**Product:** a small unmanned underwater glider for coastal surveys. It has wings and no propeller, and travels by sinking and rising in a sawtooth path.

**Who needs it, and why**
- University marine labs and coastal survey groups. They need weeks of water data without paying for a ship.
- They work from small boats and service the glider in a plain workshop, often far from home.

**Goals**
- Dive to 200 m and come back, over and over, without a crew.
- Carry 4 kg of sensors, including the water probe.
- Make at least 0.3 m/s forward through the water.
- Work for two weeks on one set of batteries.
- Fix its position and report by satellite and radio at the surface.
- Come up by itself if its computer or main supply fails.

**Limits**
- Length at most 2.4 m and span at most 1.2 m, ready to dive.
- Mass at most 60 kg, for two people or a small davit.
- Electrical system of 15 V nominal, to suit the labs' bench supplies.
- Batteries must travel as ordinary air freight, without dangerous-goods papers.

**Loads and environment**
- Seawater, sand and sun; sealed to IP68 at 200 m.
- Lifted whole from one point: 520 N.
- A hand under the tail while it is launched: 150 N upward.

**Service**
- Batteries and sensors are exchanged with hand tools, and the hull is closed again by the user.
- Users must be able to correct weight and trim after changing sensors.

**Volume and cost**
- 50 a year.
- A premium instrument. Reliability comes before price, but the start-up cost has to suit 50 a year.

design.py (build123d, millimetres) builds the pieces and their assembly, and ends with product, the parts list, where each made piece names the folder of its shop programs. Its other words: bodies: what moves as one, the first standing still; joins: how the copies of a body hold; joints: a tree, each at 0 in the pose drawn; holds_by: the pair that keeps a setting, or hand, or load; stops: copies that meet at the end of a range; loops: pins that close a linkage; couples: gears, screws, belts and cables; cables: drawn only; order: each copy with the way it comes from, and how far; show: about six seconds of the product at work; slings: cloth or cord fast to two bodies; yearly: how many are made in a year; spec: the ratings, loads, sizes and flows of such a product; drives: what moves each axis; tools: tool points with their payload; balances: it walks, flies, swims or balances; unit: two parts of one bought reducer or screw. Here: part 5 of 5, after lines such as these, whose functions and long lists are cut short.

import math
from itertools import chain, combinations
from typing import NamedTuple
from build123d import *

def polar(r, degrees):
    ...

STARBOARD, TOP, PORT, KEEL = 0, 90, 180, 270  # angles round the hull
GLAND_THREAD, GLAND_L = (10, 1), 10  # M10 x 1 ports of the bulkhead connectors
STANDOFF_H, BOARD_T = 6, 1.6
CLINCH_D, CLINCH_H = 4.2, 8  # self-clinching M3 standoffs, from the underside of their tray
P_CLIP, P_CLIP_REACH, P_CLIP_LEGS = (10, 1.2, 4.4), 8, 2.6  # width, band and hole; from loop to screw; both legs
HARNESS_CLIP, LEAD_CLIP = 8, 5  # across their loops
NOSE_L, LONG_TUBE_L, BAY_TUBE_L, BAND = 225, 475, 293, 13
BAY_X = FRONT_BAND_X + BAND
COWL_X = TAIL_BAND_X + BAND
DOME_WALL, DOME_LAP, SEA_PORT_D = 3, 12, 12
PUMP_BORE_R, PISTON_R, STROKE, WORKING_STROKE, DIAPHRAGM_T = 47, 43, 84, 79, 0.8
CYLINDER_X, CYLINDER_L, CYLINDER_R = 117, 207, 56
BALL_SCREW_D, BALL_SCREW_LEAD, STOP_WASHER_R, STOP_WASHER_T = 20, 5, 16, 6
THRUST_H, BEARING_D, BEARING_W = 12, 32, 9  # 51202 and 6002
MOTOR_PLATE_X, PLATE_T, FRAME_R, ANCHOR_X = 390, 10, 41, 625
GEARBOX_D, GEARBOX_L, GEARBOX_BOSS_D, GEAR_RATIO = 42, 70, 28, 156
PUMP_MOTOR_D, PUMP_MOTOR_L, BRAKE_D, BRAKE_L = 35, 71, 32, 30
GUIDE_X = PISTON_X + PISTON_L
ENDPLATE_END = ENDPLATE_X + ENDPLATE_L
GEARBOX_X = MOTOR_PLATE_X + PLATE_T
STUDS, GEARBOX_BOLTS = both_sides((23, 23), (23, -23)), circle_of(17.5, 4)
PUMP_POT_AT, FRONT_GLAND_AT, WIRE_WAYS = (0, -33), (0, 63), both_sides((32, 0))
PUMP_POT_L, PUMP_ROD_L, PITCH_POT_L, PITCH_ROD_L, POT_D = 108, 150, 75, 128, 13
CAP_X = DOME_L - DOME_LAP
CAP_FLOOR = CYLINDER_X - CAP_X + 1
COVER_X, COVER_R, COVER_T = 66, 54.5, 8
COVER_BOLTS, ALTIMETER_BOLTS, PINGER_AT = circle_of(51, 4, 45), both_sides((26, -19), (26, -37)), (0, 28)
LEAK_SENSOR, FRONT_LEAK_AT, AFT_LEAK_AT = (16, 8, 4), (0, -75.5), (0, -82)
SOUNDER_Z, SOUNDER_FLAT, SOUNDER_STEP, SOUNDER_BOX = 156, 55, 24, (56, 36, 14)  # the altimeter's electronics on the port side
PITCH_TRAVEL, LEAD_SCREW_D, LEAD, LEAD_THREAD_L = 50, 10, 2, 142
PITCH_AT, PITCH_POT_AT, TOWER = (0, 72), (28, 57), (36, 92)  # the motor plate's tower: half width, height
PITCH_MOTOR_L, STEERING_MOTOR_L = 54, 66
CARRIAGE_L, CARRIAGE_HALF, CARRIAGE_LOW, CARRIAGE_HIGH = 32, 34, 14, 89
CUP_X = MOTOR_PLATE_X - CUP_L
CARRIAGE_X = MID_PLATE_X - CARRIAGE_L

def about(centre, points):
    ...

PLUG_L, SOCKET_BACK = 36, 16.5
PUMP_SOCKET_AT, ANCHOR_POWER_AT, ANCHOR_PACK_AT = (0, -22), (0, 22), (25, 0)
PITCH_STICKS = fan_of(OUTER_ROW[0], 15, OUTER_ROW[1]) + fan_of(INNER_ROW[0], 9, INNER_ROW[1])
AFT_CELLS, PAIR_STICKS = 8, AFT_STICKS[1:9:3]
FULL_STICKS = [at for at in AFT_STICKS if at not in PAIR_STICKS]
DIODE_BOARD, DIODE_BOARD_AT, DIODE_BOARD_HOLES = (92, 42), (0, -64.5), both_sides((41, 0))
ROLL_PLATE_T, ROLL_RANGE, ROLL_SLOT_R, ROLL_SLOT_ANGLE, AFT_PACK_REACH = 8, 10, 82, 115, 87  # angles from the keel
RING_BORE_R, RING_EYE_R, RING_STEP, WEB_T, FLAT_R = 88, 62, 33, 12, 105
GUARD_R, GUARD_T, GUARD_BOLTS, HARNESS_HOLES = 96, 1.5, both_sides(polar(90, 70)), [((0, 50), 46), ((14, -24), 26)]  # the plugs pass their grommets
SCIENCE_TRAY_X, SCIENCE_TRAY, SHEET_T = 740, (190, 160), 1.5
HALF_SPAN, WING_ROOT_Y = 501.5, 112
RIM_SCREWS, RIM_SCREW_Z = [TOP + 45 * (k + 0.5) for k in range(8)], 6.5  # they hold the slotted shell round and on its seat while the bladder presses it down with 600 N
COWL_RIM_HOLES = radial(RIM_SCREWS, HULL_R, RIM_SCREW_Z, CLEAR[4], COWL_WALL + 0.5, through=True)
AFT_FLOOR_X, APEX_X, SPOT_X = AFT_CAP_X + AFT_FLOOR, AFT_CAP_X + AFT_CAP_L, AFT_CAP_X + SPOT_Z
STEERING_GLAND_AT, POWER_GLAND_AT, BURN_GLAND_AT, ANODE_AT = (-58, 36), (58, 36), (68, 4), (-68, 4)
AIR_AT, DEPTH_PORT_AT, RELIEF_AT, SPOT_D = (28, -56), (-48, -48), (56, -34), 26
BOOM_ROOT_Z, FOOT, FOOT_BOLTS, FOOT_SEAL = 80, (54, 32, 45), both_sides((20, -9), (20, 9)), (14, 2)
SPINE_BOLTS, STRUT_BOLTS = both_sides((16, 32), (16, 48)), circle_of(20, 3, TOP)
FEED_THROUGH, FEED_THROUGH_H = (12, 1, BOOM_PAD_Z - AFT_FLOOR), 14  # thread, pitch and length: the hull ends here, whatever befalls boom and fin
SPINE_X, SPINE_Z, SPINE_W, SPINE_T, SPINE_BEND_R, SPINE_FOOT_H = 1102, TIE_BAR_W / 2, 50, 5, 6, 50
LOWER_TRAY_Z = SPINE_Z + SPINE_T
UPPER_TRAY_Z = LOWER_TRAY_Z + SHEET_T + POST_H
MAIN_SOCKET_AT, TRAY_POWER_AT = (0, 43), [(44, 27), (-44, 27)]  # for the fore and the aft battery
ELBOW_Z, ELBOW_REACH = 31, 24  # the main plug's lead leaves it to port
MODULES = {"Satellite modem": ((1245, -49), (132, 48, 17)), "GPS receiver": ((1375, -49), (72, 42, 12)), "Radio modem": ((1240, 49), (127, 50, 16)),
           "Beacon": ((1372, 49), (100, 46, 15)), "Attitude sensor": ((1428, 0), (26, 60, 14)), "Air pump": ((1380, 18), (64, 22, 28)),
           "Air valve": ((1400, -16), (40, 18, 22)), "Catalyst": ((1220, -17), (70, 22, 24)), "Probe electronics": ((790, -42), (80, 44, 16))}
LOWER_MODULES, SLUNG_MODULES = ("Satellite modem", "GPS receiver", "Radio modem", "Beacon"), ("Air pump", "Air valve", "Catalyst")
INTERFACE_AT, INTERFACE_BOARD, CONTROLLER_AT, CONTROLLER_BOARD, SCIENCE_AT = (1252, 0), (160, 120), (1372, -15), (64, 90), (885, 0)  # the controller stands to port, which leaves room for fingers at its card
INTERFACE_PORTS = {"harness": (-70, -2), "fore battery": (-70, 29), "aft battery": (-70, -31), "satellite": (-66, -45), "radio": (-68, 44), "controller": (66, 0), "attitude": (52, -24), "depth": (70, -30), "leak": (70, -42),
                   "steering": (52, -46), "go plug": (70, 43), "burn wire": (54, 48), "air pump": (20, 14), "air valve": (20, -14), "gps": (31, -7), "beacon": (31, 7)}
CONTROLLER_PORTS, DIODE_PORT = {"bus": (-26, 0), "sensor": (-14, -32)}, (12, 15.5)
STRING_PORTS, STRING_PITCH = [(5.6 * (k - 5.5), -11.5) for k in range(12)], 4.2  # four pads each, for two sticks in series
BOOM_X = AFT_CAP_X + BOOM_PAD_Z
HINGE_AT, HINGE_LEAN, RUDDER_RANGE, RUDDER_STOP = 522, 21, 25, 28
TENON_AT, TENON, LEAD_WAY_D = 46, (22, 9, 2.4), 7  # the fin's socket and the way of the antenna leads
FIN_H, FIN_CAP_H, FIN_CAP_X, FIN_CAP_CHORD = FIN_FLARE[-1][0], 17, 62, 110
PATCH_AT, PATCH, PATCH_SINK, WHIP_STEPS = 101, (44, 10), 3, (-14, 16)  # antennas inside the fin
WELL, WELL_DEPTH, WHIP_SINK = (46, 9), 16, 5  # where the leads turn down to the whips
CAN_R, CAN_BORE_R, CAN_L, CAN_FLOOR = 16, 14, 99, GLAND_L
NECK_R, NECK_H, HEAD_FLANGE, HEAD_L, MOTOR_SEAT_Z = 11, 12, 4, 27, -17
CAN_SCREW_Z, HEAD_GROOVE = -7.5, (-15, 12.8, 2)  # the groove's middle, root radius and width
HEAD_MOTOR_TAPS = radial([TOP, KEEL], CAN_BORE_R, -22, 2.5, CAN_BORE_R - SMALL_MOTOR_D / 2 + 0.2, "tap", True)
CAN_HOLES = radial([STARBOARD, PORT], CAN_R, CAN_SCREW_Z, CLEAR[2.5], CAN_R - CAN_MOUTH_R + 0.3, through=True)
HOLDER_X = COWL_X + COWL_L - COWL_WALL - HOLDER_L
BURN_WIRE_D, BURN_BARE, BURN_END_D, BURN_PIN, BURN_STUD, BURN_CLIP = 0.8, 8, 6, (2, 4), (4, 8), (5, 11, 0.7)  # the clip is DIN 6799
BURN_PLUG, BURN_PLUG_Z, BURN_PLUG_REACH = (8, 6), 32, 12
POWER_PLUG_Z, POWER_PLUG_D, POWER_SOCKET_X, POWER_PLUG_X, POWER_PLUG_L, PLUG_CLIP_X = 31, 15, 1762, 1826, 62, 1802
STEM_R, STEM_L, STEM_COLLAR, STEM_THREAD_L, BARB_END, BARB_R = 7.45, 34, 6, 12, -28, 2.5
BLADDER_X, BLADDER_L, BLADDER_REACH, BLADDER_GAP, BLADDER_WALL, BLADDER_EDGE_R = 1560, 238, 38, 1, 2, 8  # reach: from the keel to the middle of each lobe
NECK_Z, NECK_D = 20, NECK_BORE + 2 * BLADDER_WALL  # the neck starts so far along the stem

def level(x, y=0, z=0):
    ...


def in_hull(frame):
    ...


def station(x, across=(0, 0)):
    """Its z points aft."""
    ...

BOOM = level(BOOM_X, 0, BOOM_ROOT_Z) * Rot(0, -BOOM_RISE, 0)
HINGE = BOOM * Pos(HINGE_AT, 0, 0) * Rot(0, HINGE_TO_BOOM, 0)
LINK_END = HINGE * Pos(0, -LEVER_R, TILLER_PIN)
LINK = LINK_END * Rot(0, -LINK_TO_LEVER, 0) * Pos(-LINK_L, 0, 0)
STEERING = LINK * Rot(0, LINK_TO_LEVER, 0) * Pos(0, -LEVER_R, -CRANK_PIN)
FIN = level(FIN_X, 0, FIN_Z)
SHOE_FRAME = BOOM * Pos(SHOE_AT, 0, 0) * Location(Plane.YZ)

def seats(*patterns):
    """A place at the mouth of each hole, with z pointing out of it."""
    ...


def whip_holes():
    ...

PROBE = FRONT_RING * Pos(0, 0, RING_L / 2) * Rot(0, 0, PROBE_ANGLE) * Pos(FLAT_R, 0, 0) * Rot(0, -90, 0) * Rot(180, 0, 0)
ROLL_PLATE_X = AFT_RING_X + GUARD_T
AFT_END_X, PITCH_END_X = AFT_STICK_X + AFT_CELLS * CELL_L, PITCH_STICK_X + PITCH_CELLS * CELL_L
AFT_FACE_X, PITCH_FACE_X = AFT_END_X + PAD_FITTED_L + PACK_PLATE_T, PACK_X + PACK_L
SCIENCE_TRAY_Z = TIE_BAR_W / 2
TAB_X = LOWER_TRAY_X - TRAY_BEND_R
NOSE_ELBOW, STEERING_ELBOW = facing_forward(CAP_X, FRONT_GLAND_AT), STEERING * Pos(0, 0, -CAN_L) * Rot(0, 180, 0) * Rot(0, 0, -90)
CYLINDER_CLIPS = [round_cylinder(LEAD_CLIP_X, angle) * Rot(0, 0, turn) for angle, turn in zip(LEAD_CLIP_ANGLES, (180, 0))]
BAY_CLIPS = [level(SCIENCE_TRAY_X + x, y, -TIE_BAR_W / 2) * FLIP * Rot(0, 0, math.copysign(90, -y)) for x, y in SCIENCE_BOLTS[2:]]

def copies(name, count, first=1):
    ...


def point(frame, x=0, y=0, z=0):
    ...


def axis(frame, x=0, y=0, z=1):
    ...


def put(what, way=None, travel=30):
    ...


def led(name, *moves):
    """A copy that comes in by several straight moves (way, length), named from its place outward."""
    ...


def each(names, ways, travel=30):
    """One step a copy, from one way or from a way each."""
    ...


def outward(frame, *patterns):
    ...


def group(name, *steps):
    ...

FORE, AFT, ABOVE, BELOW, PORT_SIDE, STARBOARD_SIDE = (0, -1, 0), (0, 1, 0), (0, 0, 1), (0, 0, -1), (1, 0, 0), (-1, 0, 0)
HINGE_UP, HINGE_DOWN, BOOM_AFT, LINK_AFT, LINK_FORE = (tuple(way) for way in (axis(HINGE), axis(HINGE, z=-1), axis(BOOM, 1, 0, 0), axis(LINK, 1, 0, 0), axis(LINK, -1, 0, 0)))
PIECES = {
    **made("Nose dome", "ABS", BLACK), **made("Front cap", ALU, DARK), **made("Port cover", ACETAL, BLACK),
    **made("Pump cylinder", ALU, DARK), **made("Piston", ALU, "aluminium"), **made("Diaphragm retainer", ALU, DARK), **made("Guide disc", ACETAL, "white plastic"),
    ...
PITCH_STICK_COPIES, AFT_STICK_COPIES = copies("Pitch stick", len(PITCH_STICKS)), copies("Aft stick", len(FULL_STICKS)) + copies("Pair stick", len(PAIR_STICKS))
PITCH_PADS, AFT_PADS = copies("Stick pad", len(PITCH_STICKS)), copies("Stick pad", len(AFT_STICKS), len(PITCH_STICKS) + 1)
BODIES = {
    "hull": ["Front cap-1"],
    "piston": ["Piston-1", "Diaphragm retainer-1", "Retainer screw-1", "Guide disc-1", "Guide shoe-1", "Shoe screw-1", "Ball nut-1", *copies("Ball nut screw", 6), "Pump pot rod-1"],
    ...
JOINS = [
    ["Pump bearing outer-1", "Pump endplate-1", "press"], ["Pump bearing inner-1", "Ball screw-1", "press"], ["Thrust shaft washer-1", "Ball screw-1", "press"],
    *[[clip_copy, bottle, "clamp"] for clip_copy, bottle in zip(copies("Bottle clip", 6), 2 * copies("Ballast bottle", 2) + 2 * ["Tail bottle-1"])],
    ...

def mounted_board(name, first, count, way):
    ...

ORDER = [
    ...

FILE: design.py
    group("aft pack", put("Roll plate-1"), *each(AFT_STICK_COPIES, AFT), put(AFT_PADS, AFT), put(copies("Aft stud", 4), AFT), put(copies("Aft spacer", 4), AFT, 440), put("Aft end plate-1", AFT, 50),
          put(copies("Skid", 2, 5), AFT), put(copies("Aft nut", 4), AFT), put(copies("Standoff", 2, 3), AFT, 10), *mounted_board("Diode board-2", 3, 2, AFT)),
    put("@aft pack", AFT), put(copies("Roll washer", 2), AFT), put(copies("Roll screw", 2), AFT),
    group("lower deck", put("Lower tray-1"), put([f"{name}-1" for name in LOWER_MODULES], ABOVE), put(copies("Module screw", 8), BELOW), put(copies("Tray post", 4), ABOVE), put(copies("Post screw", 4), BELOW),
          put(["Main socket-1", *copies("Battery socket", 2, 3)], AFT), put(["Main socket nut-1", *copies("Battery socket nut", 2)], FORE)),
    group("upper deck", put("Upper tray-1"), put(copies("Clinch standoff", 10, 5), BELOW), put("Attitude sensor-1", ABOVE), put(copies("Module screw", 2, 9), BELOW),
          *mounted_board("Interface board-1", 9, 6, ABOVE), *mounted_board("Controller board-2", 15, 4, ABOVE)),
    group("head", put("Steering head-1"), put("Shaft bush-1", HINGE_UP)),
    group("steering", put(["Steering motor-1", "Steering motor shaft-1"]), put("Steering shaft-1", HINGE_UP), put("Shaft set screw-1", STARBOARD_SIDE),
          put("@head", HINGE_UP, 50), put("Shaft O-ring-1", HINGE_UP), put("Shaft bush-2", HINGE_UP), put("Shaft washer-1", HINGE_UP), put("Shaft clip-1", axis(STEERING, -1, 0, 0)),
          *each(copies("Head set screw", 2), outward(STEERING, HEAD_MOTOR_TAPS)), put("Head O-ring-1", HINGE_DOWN, 80), put("Steering can-1", HINGE_DOWN, 100),
          *each(copies("Can screw", 2), outward(STEERING, CAN_HOLES)), put("Elbow bulkhead-2", HINGE_DOWN)),
    group("fin", put("Fin-1"), put("Upper bush-1", HINGE_UP), put(copies("Fin insert", 2), axis(BOOM, z=-1)), *each(["Beacon antenna-1", "Whip antenna-1"], outward(FIN, whip_holes()), 165), put("Patch antenna-1", ABOVE)),
    group("linkage", put("Conduit-1"), put("Conduit clip-1", LINK_FORE, 90), put("Conduit clip-2", LINK_AFT, 110), put("Pushrod-1", LINK_AFT, 400),
          *each(copies("Pushrod nut", 2), [LINK_FORE, LINK_AFT]), *each(copies("Rod eye", 2), [LINK_FORE, LINK_AFT]),
          put("Lever-1", HINGE_DOWN), put("Pivot screw-1", HINGE_UP), put("Lever-2", HINGE_UP), put("Pivot screw-2", HINGE_DOWN)),
    group("boom", put("Boom foot-1"), put("Boom-1", BOOM_AFT, 45), put("Steering bracket-1", BOOM_AFT, 420), put(copies("Boom pin", 2), STARBOARD_SIDE), put("Bracket insert-1", PORT_SIDE), put("@linkage", BOOM_AFT, 420),
          put("Fin shoe-1", BOOM_AFT, 35), put("Shoe pin-1", STARBOARD_SIDE), put("Lower bush-1", HINGE_UP), put("@fin", axis(BOOM)), put(copies("Fin screw", 2), axis(BOOM, z=-1)),
          led("Rudder-1", (axis(HINGE, 1, 0, 0), 3.4), (STARBOARD_SIDE, 60)), put("Rudder pin-1", HINGE_UP, 40), put("Fin cap-1", ABOVE), put("Rudder stock-1", HINGE_DOWN, 60), put("Cross pin-1", STARBOARD_SIDE),
          put("Lever set screw-2", STARBOARD_SIDE), put("Foot O-ring-1", FORE)),
    group("tail", put("Aft cap-1"), put("Key pin-4", BELOW, 10), put(copies("Hull O-ring", 2, 11), FORE), put(["Leak sensor-2", "Depth transducer-1", "Antenna feed-through-1"], FORE, 60), put([*copies("Straight bulkhead", 3), "Anode-1", "Relief valve-1", "Stem O-ring-1"], AFT), put("Air stem-1", AFT, 60),
          put(copies("Bottle clip", 2, 5) + copies("Bottle stop", 2, 3), FORE, 60), put(copies("Clip screw", 2, 5), FORE, 60), put("Tail bottle-1", FORE, 60),
          put("Spine-1", FORE, 40), put(copies("Spine screw", 4), FORE), put("@lower deck", ABOVE, 100), put(copies("Tray screw", 6) + copies("Lead grommet", 2), ABOVE),
          put([*[f"{name}-1" for name in SLUNG_MODULES], "Rod guide-2"], BELOW), put(copies("Sling screw", 6) + copies("Spine guide screw", 2), ABOVE), put("@upper deck", ABOVE, 70), put(copies("Post screw", 4, 5), ABOVE),
          put("@boom", AFT, 40), put(copies("Foot screw", 4), AFT, 45)),
    # The tail goes into its tube first. The plugs are mated through the tube's mouth while its joint with the bay still stands 120 open, which the leads' loops allow
    group("aft hull", put("Long hull tube-2"), put("@tail", AFT, 450), put(["Main plug-1", *copies("Battery plug", 2, 3)], FORE, 80)),
    put("@aft hull", AFT, 480),
    group("tie rod", put("Tie rod-1"), put("Tie rod head-1", AFT)),
    group("strut", put("Strut flange-1"), put("Tail strut-1", AFT), put("Socket pin-1", STARBOARD_SIDE)),
    put("@tie rod", AFT, 950), put("Plug O-ring-1", AFT), put("Vacuum plug-1", AFT), put("@strut", AFT), put(copies("Strut screw", 3), AFT),
    put("@steering", HINGE_DOWN, 40), put("Bracket set screw-1", PORT_SIDE), put("Lever set screw-1", PORT_SIDE),
    group("bladder", put("Bladder-1"), put("Bladder clip-1", FORE)),
    led("@bladder", (AFT, STEM_L - NECK_Z + 0.3), (BELOW, 60)),
    group("weight", put("Drop weight-1"), put("Burn wire-1", FORE)),
    group("release", put("Weight holder-1"), put("Ejector spring-1", AFT, 150), put("@weight", AFT, 175), put("Burn clip-1", PORT_SIDE),
          led("Burn plug-1", (FORE, BURN_PIN[1] + 0.3), (STARBOARD_SIDE, 30)), put("Plug clip-1", AFT, 70), put("Umbilical socket-1", AFT, 50)),
    put("@release", AFT), put("Holder bolt-1", STARBOARD_SIDE, 50), put("Holder nut-1", PORT_SIDE),
    put("Cowling-1", AFT, 340), *each(copies("Rim screw", len(RIM_SCREWS)), outward(station(COWL_X), COWL_RIM_HOLES)), put("Tip ring-1", AFT), put(copies("Cowling screw", 2), AFT), put("Go plug-1", AFT),
    *each(copies("Wing rail", 2), [PORT_SIDE, STARBOARD_SIDE]), put(copies("Rail screw", 2), PORT_SIDE), put(copies("Rail screw", 2, 3), STARBOARD_SIDE),
    put(copies("Wing", 2), ABOVE), put(copies("Wing screw", 8), ABOVE),
]


def lead(d, finish, *corners, start=None, rides=1, body="hull"):
    """A cable along its corners (x, y, height), bent as gently as the legs between them allow. Its first points may ride on another body."""
    path = [level(*place).position for place in corners]
    legs = [b - a for a, b in zip(path, path[1:])]
    turns = [0, *[math.tan(math.radians(a.get_angle(b)) / 2) for a, b in zip(legs, legs[1:])], 0]
    room = [0.98 * leg.length / (before + after) if before + after else 0 for leg, before, after in zip(legs, turns, turns[1:])]
    through = [(path[0], legs[0])]
    for k in range(1, len(legs)):
        reach = min(5 * d, room[k - 1], room[k]) * turns[k]
        through += [(path[k] - legs[k - 1].normalized() * reach, legs[k - 1]), (path[k] + legs[k].normalized() * reach, legs[k])]
    through.append((path[-1], legs[-1]))
    through = [through[0], *[b for a, b in zip(through, through[1:-1]) if (b[0] - a[0]).length > d / 2 and (b[0] - path[-1]).length > d / 2], through[-1]]
    return {"d": d, "finish": finish, "through": [[start if start and k < rides else body, [round(v, 2) for v in at], [round(v, 3) for v in way.normalized()]] for k, (at, way) in enumerate(through)]}


def corner(frame, x=0, y=0, z=0):
    return tuple(in_hull(frame * Pos(x, y, z)))


def header(name, rise, aside=0):
    """Down into a header of the interface board from so far above it; from below if the rise is negative."""
    x, y = about(INTERFACE_AT, [INTERFACE_PORTS[name]])[0]
    z = DECK_Z - BOARD_T * (rise < 0)
    return (x, y + aside, z + rise), (x, y + aside, z)


def inlet(name, floor, run, up=1):
    """Straight into a module's socket."""
    (x, y), (length, _, height) = MODULES[name]
    face = x - math.copysign(length / 2 + 4, run)
    return (face - run, y, floor + up * height / 2), (face, y, floor + up * height / 2)


def stick_leads(body, strings, x, face):
    """A twin lead from each half of a string through the end plate to its outer face, round between the rows, and up into the diode board."""
    floor, leads = face + 1.2, []
    for k, (string, port) in enumerate(zip(strings, about(DIODE_BOARD_AT, STRING_PORTS))):
        for at, side in zip(string, (-1, 1)):
            pad = (port[0], port[1] + side * STRING_PITCH)
            steps = int(abs(bearing(at) - bearing(pad)) // 12)
            way = [polar(67 + k % 3 - side, KEEL + bearing(at) + (bearing(pad) - bearing(at)) * step / steps) for step in range(steps < 2, steps)]
            rise = [(floor, *place) for place in (at, *way, pad)] if math.dist(at, pad) > 11 else [(face - 1.5, *at), (floor + 1.8, *pad)]
            leads.append(lead(1.4, POWER, (x, *at), *rise, (face + STANDOFF_H, *pad), body=body))
    return leads


def bearing(place):
    """The angle from the keel."""
    return math.degrees(math.atan2(place[0], -place[1]))


def antenna_leads(name, x, lane, *end):
    """From a module's inner side between the trays and up behind them to the feed-through; and from there through boom and shoe into the fin."""
    (_, y), (_, width, height) = MODULES[name]
    side, z = math.copysign(1, y), LOWER_FLOOR + height - 3
    a, b, wide = side * 1.2, lane * 1.2, lane * 2.6
    return [lead(1.8, COAX, (x, y - side * width / 2, z), (x, side * (4 + lane), z), (x + 25, side * (4 + lane), 33), (1482 - 2 * lane, a, 33), (1482 - 2 * lane, a, BOOM_ROOT_Z + wide),
                 (AFT_FLOOR_X - FEED_THROUGH_H, a, BOOM_ROOT_Z + wide)),
            lead(1.8, COAX, (BOOM_X, a, BOOM_ROOT_Z + wide), corner(BOOM, FOOT[2] / 3, a, wide), corner(SHOE_FRAME, a, wide), corner(SHOE_FRAME, a, b, TENON_AT / 2),
                 corner(SHOE_FRAME, a, b, TENON_AT - 3 - 0.7 * b), corner(FIN, PATCH_AT + 0.9 - b, a, FIN_H - WELL_DEPTH + 2), *end)]


def in_clip(place, d, start, end, aside=0):
    """Along the hull through a clip's loop, from one station to another."""
    _, y, z = corner(place, aside - d / 2 - P_CLIP_REACH, 0, d / 2 + P_CLIP[1])
    return (start, y, z), (end, y, z)


def to_whip(k, side):
    mouth = FIN * seats(whip_holes())[k]
    return corner(FIN, PATCH_AT + 3, side * 1.2, FIN_H - PATCH_SINK - 1.5), corner(mouth, z=10.2), corner(mouth, z=-WHIP_SINK)


POWER, SIGNAL, WET, COAX, HOSE = "red plastic", "grey plastic", "black rubber", "#a9743c plastic", "clear"
DECK_Z, LOWER_FLOOR, BAY_DECK_Z = UPPER_TRAY_Z + CLINCH_H + BOARD_T, LOWER_TRAY_Z + SHEET_T, SCIENCE_TRAY_Z + CLINCH_H + BOARD_T
ANCHOR_BACK, ANCHOR_PLUGS, TAB_BACK, TAB_PLUGS = ANCHOR_X - SOCKET_BACK, ANCHOR_X + PLUG_L, TAB_X + SOCKET_BACK, TAB_X - PLUG_L
PUMP_END_X, GLAND_IN, GLAND_OUT = GEARBOX_X + GEARBOX_L + PUMP_MOTOR_L + BRAKE_L, SPOT_X - 12, SPOT_X + 28
SOUNDER_X, SOUNDER_Y = CYLINDER_X + SOUNDER_Z, -SOUNDER_FLAT - 9
(BUS_X, BUS_Y), (SENSOR_X, SENSOR_Y) = about(SCIENCE_AT, CONTROLLER_PORTS.values())
(FLIGHT_BUS, CONSOLE), DIODE_OUT = about(CONTROLLER_AT, CONTROLLER_PORTS.values()), about(DIODE_BOARD_AT, [DIODE_PORT])[0]
BOARD_OFF_PLATE, EARTH_SCREW = STANDOFF_H + BOARD_T, (AFT_FLOOR_X - SPINE_T - 2, SPINE_BOLTS[3][0] + 4.2, SPINE_BOLTS[3][1])
PITCH_ORDER, (FORE_SOCKET, AFT_SOCKET) = sorted(PITCH_STICKS, key=bearing), TRAY_POWER_AT
PITCH_STRINGS, AFT_STRINGS = zip(PITCH_ORDER[::2], PITCH_ORDER[1::2]), zip(sorted(FULL_STICKS, key=bearing), sorted(4 * PAIR_STICKS, key=bearing))
ELBOW_X, LOOP_X, BURN_LEAD_X = TAB_X - ELBOW_Z, TAB_PLUGS - 15.5, HOLDER_X + BURN_PLUG_Z - BURN_PLUG[1] / 2

# Supply: 24 strings of ten C cells, 15 V when fresh and 10 V when spent, each through a diode of its own; a 10 A fuse in each pack. The aft pack's twelfth string is the reserve, on a 3 A fuse.
#   The go plug turns on the main switches Q1 and Q2 and connects the reserve; without it nothing is powered, so it is the stop.
#   Pump rail, 15 V, fuse 8 A: pump bridge.   Main rail, 15 V, fuse 4 A: both converters.
#   12 V 1.6 A, from U1 (9 to 36 V): small motors, air system, radio, altimeter, probe.   5 V 2 A, from U2: controllers, GPS, satellite modem, pots, sensors.
#   Rescue rail, 15 V 2 A, from the main rail or, through Q9 once the 5 V have failed, from the reserve: burn wire, beacon, pinger, brake.
# Pump motor, 6 A: bridge U3 -> harness -> pump socket -> motor lead. U4 holds it to 6.1 A, and switches 35 W of resistors in where the sea drives the motor.
# Brake, a pulse of 0.5 A either way: bridge U7, same way; it is set when the 5 V fail.   Pump pot: controller's analogue input, same way.
# Pitch motor, 0.6 A: bridge U5 -> harness -> pump socket -> motor lead.   Pitch pot: analogue input, same way.
# Steering motor, 0.4 A, and its encoder: bridge U6, clock and data lines -> port bulkhead -> wet lead.
# Air pump: switch Q4.   Air valve, a pulse either way: bridge U8.   Depth transducer, leak sensors and the controller's own vacuum sensor: analogue inputs.
# Burn wire, about 1 A: high-side switch Q7, fired by the controller, the watchdog U11 or the failure of the 5 V -> bulkhead -> wire -> sea -> anode -> aft cap -> earth lead.
# Altimeter, pinger, probe, attitude sensor and radios: a serial line each, and a power switch each (U13 to U20), so that they sleep between readings.
# Each controller logs to its memory card.   Antennas: four coaxial leads, through the aft cap's feed-through and the boom.
# The ways of all leads
CABLES = [
    # Wet nose
    lead(3, WET, corner(NOSE_ELBOW, 13, 0, 7.5), corner(NOSE_ELBOW, 30, 0, 7.5), (COVER_X - 12, -30, 49), (COVER_X - 12, -30, PINGER_AT[1]), (COVER_X - 12, -15, PINGER_AT[1])),
    lead(3, WET, corner(NOSE_ELBOW, 13, 0, 7.5), corner(NOSE_ELBOW, 36, 0, 7.5), (COVER_X - 9, -46, 34), (COVER_X - 9, -46, -24), (COVER_X - 9, -10, -24)),
    # Pump assembly
    lead(4, SIGNAL, (CAP_X + GLAND_L, *FRONT_GLAND_AT), (146, *FRONT_GLAND_AT), *[(146, *polar(57, angle)) for angle in (118, 142)], (146, -64, 4), (175, -72, -2), (222, -72, 0), (236, SOUNDER_Y, 0), (SOUNDER_X - 19, SOUNDER_Y, 0)),
    lead(2, SIGNAL, (CAP_X + CAP_FLOOR + LEAK_SENSOR[2], *FRONT_LEAK_AT), (137, *FRONT_LEAK_AT), (137, 50, -55), (152, 62, -14), (280, 62, -14), (280, 58, 30), *in_clip(CYLINDER_CLIPS[0], LEAD_CLIP, 280, 308, -1.5),
         (322, 40, 45), (346, 39, 44), (353, 35, 34), (354, 34, -2), (560, 34, -2), (585, 7, -23), (ANCHOR_BACK, 7, -23)),
    lead(5, SIGNAL, (SOUNDER_X + 3, SOUNDER_Y, SOUNDER_BOX[1] / 2), (SOUNDER_X + 3, SOUNDER_Y, 44), *in_clip(CYLINDER_CLIPS[1], LEAD_CLIP, SOUNDER_X + 3, 353),
         (353, -32, 0), (560, -32, 0), (585, -6, -19), (ANCHOR_BACK, -6, -19)),
    lead(3, POWER, (CUP_X - PITCH_MOTOR_L, *PITCH_AT), (280, *PITCH_AT), *in_clip(CYLINDER_CLIPS[0], LEAD_CLIP, 280, 308, 1), (322, 37, 47), (345, 36.5, 46), (353, 32, 36), (354, 31, 2.5), (560, 31, 2.5), (585, 6, -17), (ANCHOR_BACK, 6, -17)),
    lead(2, SIGNAL, (354, PITCH_POT_AT[0], PITCH_POT_AT[1] - POT_D / 2), (354, PITCH_POT_AT[0], 40), (358, 31, 30), (358, 30, -2.5), (560, 30, -2.5), (585, 3, -22), (ANCHOR_BACK, 3, -22)),
    lead(2, SIGNAL, (ENDPLATE_END + PUMP_POT_L, *PUMP_POT_AT), (570, *PUMP_POT_AT), (590, 0, -29), (ANCHOR_BACK, 0, -29)),
    lead(4, POWER, (PUMP_END_X, 0, -8), (PUMP_END_X + 9, 0, -8), (ANCHOR_BACK - 9, *PUMP_SOCKET_AT), (ANCHOR_BACK, *PUMP_SOCKET_AT)),
    lead(3, POWER, (ANCHOR_BACK, *ANCHOR_PACK_AT), (ANCHOR_BACK - 24, *ANCHOR_PACK_AT), (ANCHOR_BACK - 24, 2.5, 22), (ANCHOR_BACK, 2.5, 22)),
    lead(5, POWER, (PITCH_FACE_X + BOARD_OFF_PLATE, *DIODE_OUT), (735, *DIODE_OUT), (735, *ANCHOR_PACK_AT), (ANCHOR_PLUGS, *ANCHOR_PACK_AT), start="pitch battery"),
    # Within the packs
    *stick_leads("pitch battery", PITCH_STRINGS, PITCH_END_X, PITCH_FACE_X), *stick_leads("aft battery", AFT_STRINGS, AFT_END_X, AFT_FACE_X),
    # Through the payload bay and its clips. Folds under the tray let the front joint stand open while the plugs are mated, and loops behind the guard do so for the aft joint
    lead(8, SIGNAL, (ANCHOR_PLUGS, *PUMP_SOCKET_AT), (740, *PUMP_SOCKET_AT), (790, 54, -48), (880, 54, -48), (880, 0, -48), (780, 0, -48), (780, -54, -48), (845, -54, -48), *in_clip(BAY_CLIPS[0], HARNESS_CLIP, 885, 998),
         (1012, -26, 22), (1070, 32, 84), (1097, -54, 87), (ELBOW_X, -54, MAIN_SOCKET_AT[1]), (ELBOW_X, -ELBOW_REACH, MAIN_SOCKET_AT[1])),
    lead(5, POWER, (ANCHOR_PLUGS, *ANCHOR_POWER_AT), (700, *ANCHOR_POWER_AT), (730, -30, -22), (850, -30, -22), (850, 4, -22), (775, 4, -22), (775, 40, -22), (850, 40, -22), *in_clip(BAY_CLIPS[1], LEAD_CLIP, 890, 985),
         (1015, *HARNESS_HOLES[1][0]), (1060, *HARNESS_HOLES[1][0]), (1130, 12, -31), (1130, 37, -8), (LOOP_X, 37, -8), (LOOP_X, *FORE_SOCKET), (TAB_PLUGS, *FORE_SOCKET)),
    # Taped into the groove along the aft pack's keel
    lead(5, POWER, (AFT_FACE_X + BOARD_OFF_PLATE, *DIODE_OUT), (1487, *DIODE_OUT), (1487, -20, -36), (1410, 0, -40), (1125, 0, -40), (1085, -37, -8), (LOOP_X, -37, -8), (LOOP_X, *AFT_SOCKET), (TAB_PLUGS, *AFT_SOCKET),
         start="aft battery", rides=7),
    lead(3, SIGNAL, corner(PROBE, z=RING_BORE_R - FLAT_R - 4), corner(PROBE, z=RING_BORE_R - FLAT_R - 24), *inlet("Probe electronics", SCIENCE_TRAY_Z + SHEET_T, 26)),
    lead(2.5, SIGNAL, (830, -42, 20), (842, -42, 20), (850, -26, 30), (SENSOR_X, SENSOR_Y + 4, 32), (SENSOR_X, SENSOR_Y, BAY_DECK_Z)),
    lead(4, SIGNAL, (BUS_X, BUS_Y, BAY_DECK_Z), (BUS_X, BUS_Y, 50), (1020, -10, 46), (1060, 26, 83), (1082, -46, 82), (ELBOW_X - 3, -46, MAIN_SOCKET_AT[1] + 2), (ELBOW_X - 3, -ELBOW_REACH, MAIN_SOCKET_AT[1] + 2)),
    # Chassis
    lead(6, SIGNAL, (TAB_BACK, *MAIN_SOCKET_AT), (1135, *MAIN_SOCKET_AT), (1140, -2, 80), *header("harness", 32)),
    lead(5, POWER, (TAB_BACK, *FORE_SOCKET), (1133, *FORE_SOCKET), (1140, 32, 76), *header("fore battery", 28)),
    lead(5, POWER, (TAB_BACK, *AFT_SOCKET), (1133, *AFT_SOCKET), (1140, -32, 76), *header("aft battery", 28)),
    lead(3, SIGNAL, *header("satellite", 20)[::-1], (1140, -44, 66), *inlet("Satellite modem", LOWER_FLOOR, 35)),
    lead(3, SIGNAL, *header("radio", 20)[::-1], (1142, 52, 66), *inlet("Radio modem", LOWER_FLOOR, 30)),
    lead(3, SIGNAL, *header("gps", -24)[::-1], (1323, -8, 20), *inlet("GPS receiver", LOWER_FLOOR, 12)),
    lead(2, SIGNAL, *header("beacon", -24)[::-1], (1308, 8, 21), *inlet("Beacon", LOWER_FLOOR, 10)),
    lead(3, POWER, *header("air pump", -52)[::-1], *inlet("Air pump", SPINE_Z, 30, -1)),
    lead(3, POWER, *header("air valve", -56)[::-1], (1320, -16, -10), *inlet("Air valve", SPINE_Z, 25, -1)),
    lead(2.5, SIGNAL, *header("controller", 22)[::-1], (*FLIGHT_BUS, DECK_Z + 22), (*FLIGHT_BUS, DECK_Z)),
    lead(2.5, SIGNAL, *header("attitude", 22)[::-1], (1462, -8, 70), *inlet("Attitude sensor", UPPER_TRAY_Z + SHEET_T, -17)),
    lead(2.5, SIGNAL, (AFT_FLOOR_X - 30, *DEPTH_PORT_AT), (1470.5, *DEPTH_PORT_AT), (1466, -30, 68), *header("depth", 20)),
    lead(2, SIGNAL, (AFT_FLOOR_X - LEAK_SENSOR[2], *AFT_LEAK_AT), (1490, *AFT_LEAK_AT), (1475, -32, -46), (1472, -40, 66), *header("leak", 18)),
    lead(4, SIGNAL, (GLAND_IN, *STEERING_GLAND_AT), (1480, *STEERING_GLAND_AT), (1476, -48, 73), *header("steering", 25)),
    lead(3, SIGNAL, (GLAND_IN, *POWER_GLAND_AT), (1480, *POWER_GLAND_AT), (1470, 44, 73), *header("go plug", 25)),
    lead(3, SIGNAL, (GLAND_IN, *POWER_GLAND_AT), (1490, *POWER_GLAND_AT), (1466, 22, 80), (*CONSOLE, DECK_Z + 30), (*CONSOLE, DECK_Z)),
    lead(2.5, POWER, (GLAND_IN, *BURN_GLAND_AT), (1490, *BURN_GLAND_AT), (1466, 68, 30), (1464, 54, 70), *header("burn wire", 22, -1.2)),
    lead(2, WET, EARTH_SCREW, (EARTH_SCREW[0], 44, 48), (1478, 50, 78), *header("burn wire", 30, 1.2)),
    # Air: from the pump to the valve, and from the valve to the bladder. Thrown over, the valve lets the bladder's air back into the hull
    lead(6, HOSE, (1412, 20, -10), (1445, 20, -10), (1445, -20, -10), (1420, -20, -10)),
    lead(6, HOSE, (1420, -12, 0), (1471, -12, 0), (1476, *AIR_AT), (SPOT_X + BARB_END, *AIR_AT)),
    # Antennas
    *antenna_leads("Satellite modem", 1296, -1, corner(FIN, PATCH_AT + 7, -1.2, FIN_H - PATCH_SINK)),
    *antenna_leads("GPS receiver", 1370, 1, corner(FIN, PATCH_AT + 3, -1.2, FIN_H - PATCH_SINK)),
    *antenna_leads("Radio modem", 1292, -1, *to_whip(1, 1)),
    *antenna_leads("Beacon", 1370, 1, *to_whip(0, 1)),
    # Wet tail
    lead(4, SIGNAL, corner(STEERING_ELBOW, z=-GLAND_L), corner(STEERING, z=MOTOR_SEAT_Z - STEERING_MOTOR_L)),
    lead(5, WET, (GLAND_OUT, *STEERING_GLAND_AT), (1588, *STEERING_GLAND_AT), corner(STEERING_ELBOW, 29, 0, 7.5), corner(STEERING_ELBOW, 13, 0, 7.5)),
    lead(2, WET, corner(STEERING, -CAN_R - 1.3, 0, CAN_SCREW_Z - 2.3), corner(STEERING, -CAN_R - 1.3, 0, CAN_SCREW_Z - 14), (APEX_X + 7, 0, 36), (APEX_X + 7, 0, STRUT_BOLTS[0][1] + 3.5)),  # bonds the steering can to the anode
    lead(6, WET, (GLAND_OUT, *POWER_GLAND_AT), (1640, *POWER_GLAND_AT), (1710, 0, POWER_PLUG_Z), (POWER_SOCKET_X, 0, POWER_PLUG_Z)),
    lead(4, WET, (GLAND_OUT, *BURN_GLAND_AT), (1630, *BURN_GLAND_AT), (BURN_LEAD_X, 62, 0), (BURN_LEAD_X, BURN_PLUG_REACH, 0)),
]

product = {
    "name": "Slocum Electric underwater glider",
    "yearly": 50,
    "pieces": PIECES,
    "bodies": BODIES,
    "joins": JOINS,
    "joints": [
        {"name": "buoyancy piston", "type": "slide", "on": "hull", "moves": "piston", "at": point(station(GUIDE_X)), "axis": AFT, "range": [-STROKE / 2, STROKE / 2]},
        {"name": "ball screw", "type": "hinge", "on": "hull", "moves": "ball screw", "at": point(station(ENDPLATE_END - BEARING_W / 2)), "axis": AFT},
        {"name": "pump rotor", "type": "hinge", "on": "hull", "moves": "pump rotor", "at": point(station(GEARBOX_X + GEARBOX_L)), "axis": AFT},
        {"name": "pitch battery", "type": "slide", "on": "hull", "moves": "pitch battery", "at": point(station(CARRIAGE_X + CARRIAGE_L / 2, STUDS[0])), "axis": AFT, "range": [-PITCH_TRAVEL / 2, PITCH_TRAVEL / 2]},
        {"name": "lead screw", "type": "hinge", "on": "hull", "moves": "lead screw", "at": point(station(MOTOR_PLATE_X, PITCH_AT)), "axis": AFT},
        {"name": "roll trim", "type": "hinge", "on": "hull", "moves": "aft battery", "at": point(station(ROLL_PLATE_X)), "axis": AFT, "range": [-ROLL_RANGE, ROLL_RANGE], "holds_by": ["Roll washer-1", "Roll plate-1"]},
        {"name": "rudder", "type": "hinge", "on": "hull", "moves": "rudder", "at": point(HINGE), "axis": HINGE_UP, "range": [-RUDDER_STOP, RUDDER_STOP]},
        {"name": "pushrod", "type": "hinge", "on": "rudder", "moves": "pushrod", "at": point(LINK_END), "axis": HINGE_UP},
        {"name": "crank", "type": "hinge", "on": "hull", "moves": "crank", "at": point(STEERING, z=NECK_H / 2), "axis": HINGE_UP},
    ],
    "stops": [
        {"joint": "buoyancy piston", "at": -STROKE / 2, "between": ["Ball nut-1", "Stop washer-1"]},
        {"joint": "buoyancy piston", "at": STROKE / 2, "between": ["Ball nut-1", "Ball screw-1"]},
        *[{"joint": "pitch battery", "at": side * PITCH_TRAVEL / 2, "between": ["Carriage-1", stop]} for side, stop in ((-1, "Front stop-1"), (1, "Aft stop-1"))],
        *[{"joint": "roll trim", "at": side * ROLL_RANGE, "between": ["Roll plate-1", "Roll screw-1"]} for side in (-1, 1)],
        *[{"joint": "rudder", "at": side * RUDDER_STOP, "between": ["Rudder-1", "Fin-1"]} for side in (-1, 1)],
    ],
    "loops": [{"between": ["pushrod", "crank"], "at": point(LINK), "axis": HINGE_UP}],
    "couples": [
        {"follows": "ball screw", "drive": "buoyancy piston", "ratio": -360 / BALL_SCREW_LEAD, "between": ["Ball screw-1", "Ball nut-1"], "unit": True},
        {"follows": "pump rotor", "drive": "ball screw", "ratio": GEAR_RATIO, "between": ["Pump rotor-1", "Pump output shaft-1"], "unit": True},
        {"follows": "lead screw", "drive": "pitch battery", "ratio": -360 / LEAD, "between": ["Lead screw-1", "Lead nut-1"], "unit": True},
    ],
    "slings": [["Diaphragm-1", "hull", "piston"]],  # it rolls between piston and cylinder, and never draws taut

    "drives": [
        # 0.1 N m at 4.9 A and 0.124 at 6 A, through the gearbox at 72% and the ball screw at 90%
        {"joint": "buoyancy piston", "by": ["Pump motor-1", "Pump rotor-1"], "rated": 12700, "peak": 15700, "speed": 3.7, "brake": True},
        # The lead screw passes 31%, and locks itself. The pack needs 40 N at 26 degrees, and 20 for friction
        {"joint": "pitch battery", "by": ["Pitch motor-1", "Pitch motor shaft-1"], "rated": 240, "peak": 400, "speed": 3},
        # Less what the shaft's seal and washer take at depth
        {"joint": "rudder", "by": ["Steering motor-1", "Steering motor shaft-1"], "rated": 0.35, "peak": 0.6, "speed": 30},
    ],
    "tools": [{"on": "Science tray-1", "at": point(level(BAY_X + BAY_TUBE_L / 2)), "payload_kg": 4}],  # drawn with the probe alone; more sensors take the place of weight discs and shot
    "balances": True,  # it swims; ashore it lies on a cart
    "cables": CABLES,
    "order": ORDER,
    "show": [
        {"move": {"buoyancy piston": WORKING_STROKE / 2, "pitch battery": -PITCH_TRAVEL / 2}, "seconds": 1.5},  # dive
        {"move": {"rudder": RUDDER_RANGE}, "seconds": 0.8},
        {"move": {"buoyancy piston": -WORKING_STROKE / 2, "pitch battery": PITCH_TRAVEL / 2, "rudder": -RUDDER_RANGE}, "seconds": 2.4},  # climb
        {"move": {"buoyancy piston": 0, "pitch battery": 0, "rudder": 0}, "seconds": 1.3},
    ],
    "spec": {"grams": 54200, "size": [2 * HALF_SPAN, None, None], "volts": 15, "ip": 68,
             "loads": [{"joint": "buoyancy piston", "newtons": 12700}, {"on": "Lifting bar-1", "newtons": 532, "way": ABOVE},
                       {"on": "Fin shoe-1", "newtons": 150, "way": ABOVE}],  # the sea at 200 m; lifted by an eye of its bar; a hand under its tail
             "flows": [{"of": "water", "bar": 20, "in": point(station(DOME_WALL / 2)), "out": point(station(CAP_X + 10)), "bore": SEA_PORT_D},
                       {"of": "air", "bar": 0.4, "in": point(station(SPOT_X + BARB_END + 2, AIR_AT)), "out": point(station(BLADDER_X + 10, AIR_AT)), "bore": 2.5}]},
}
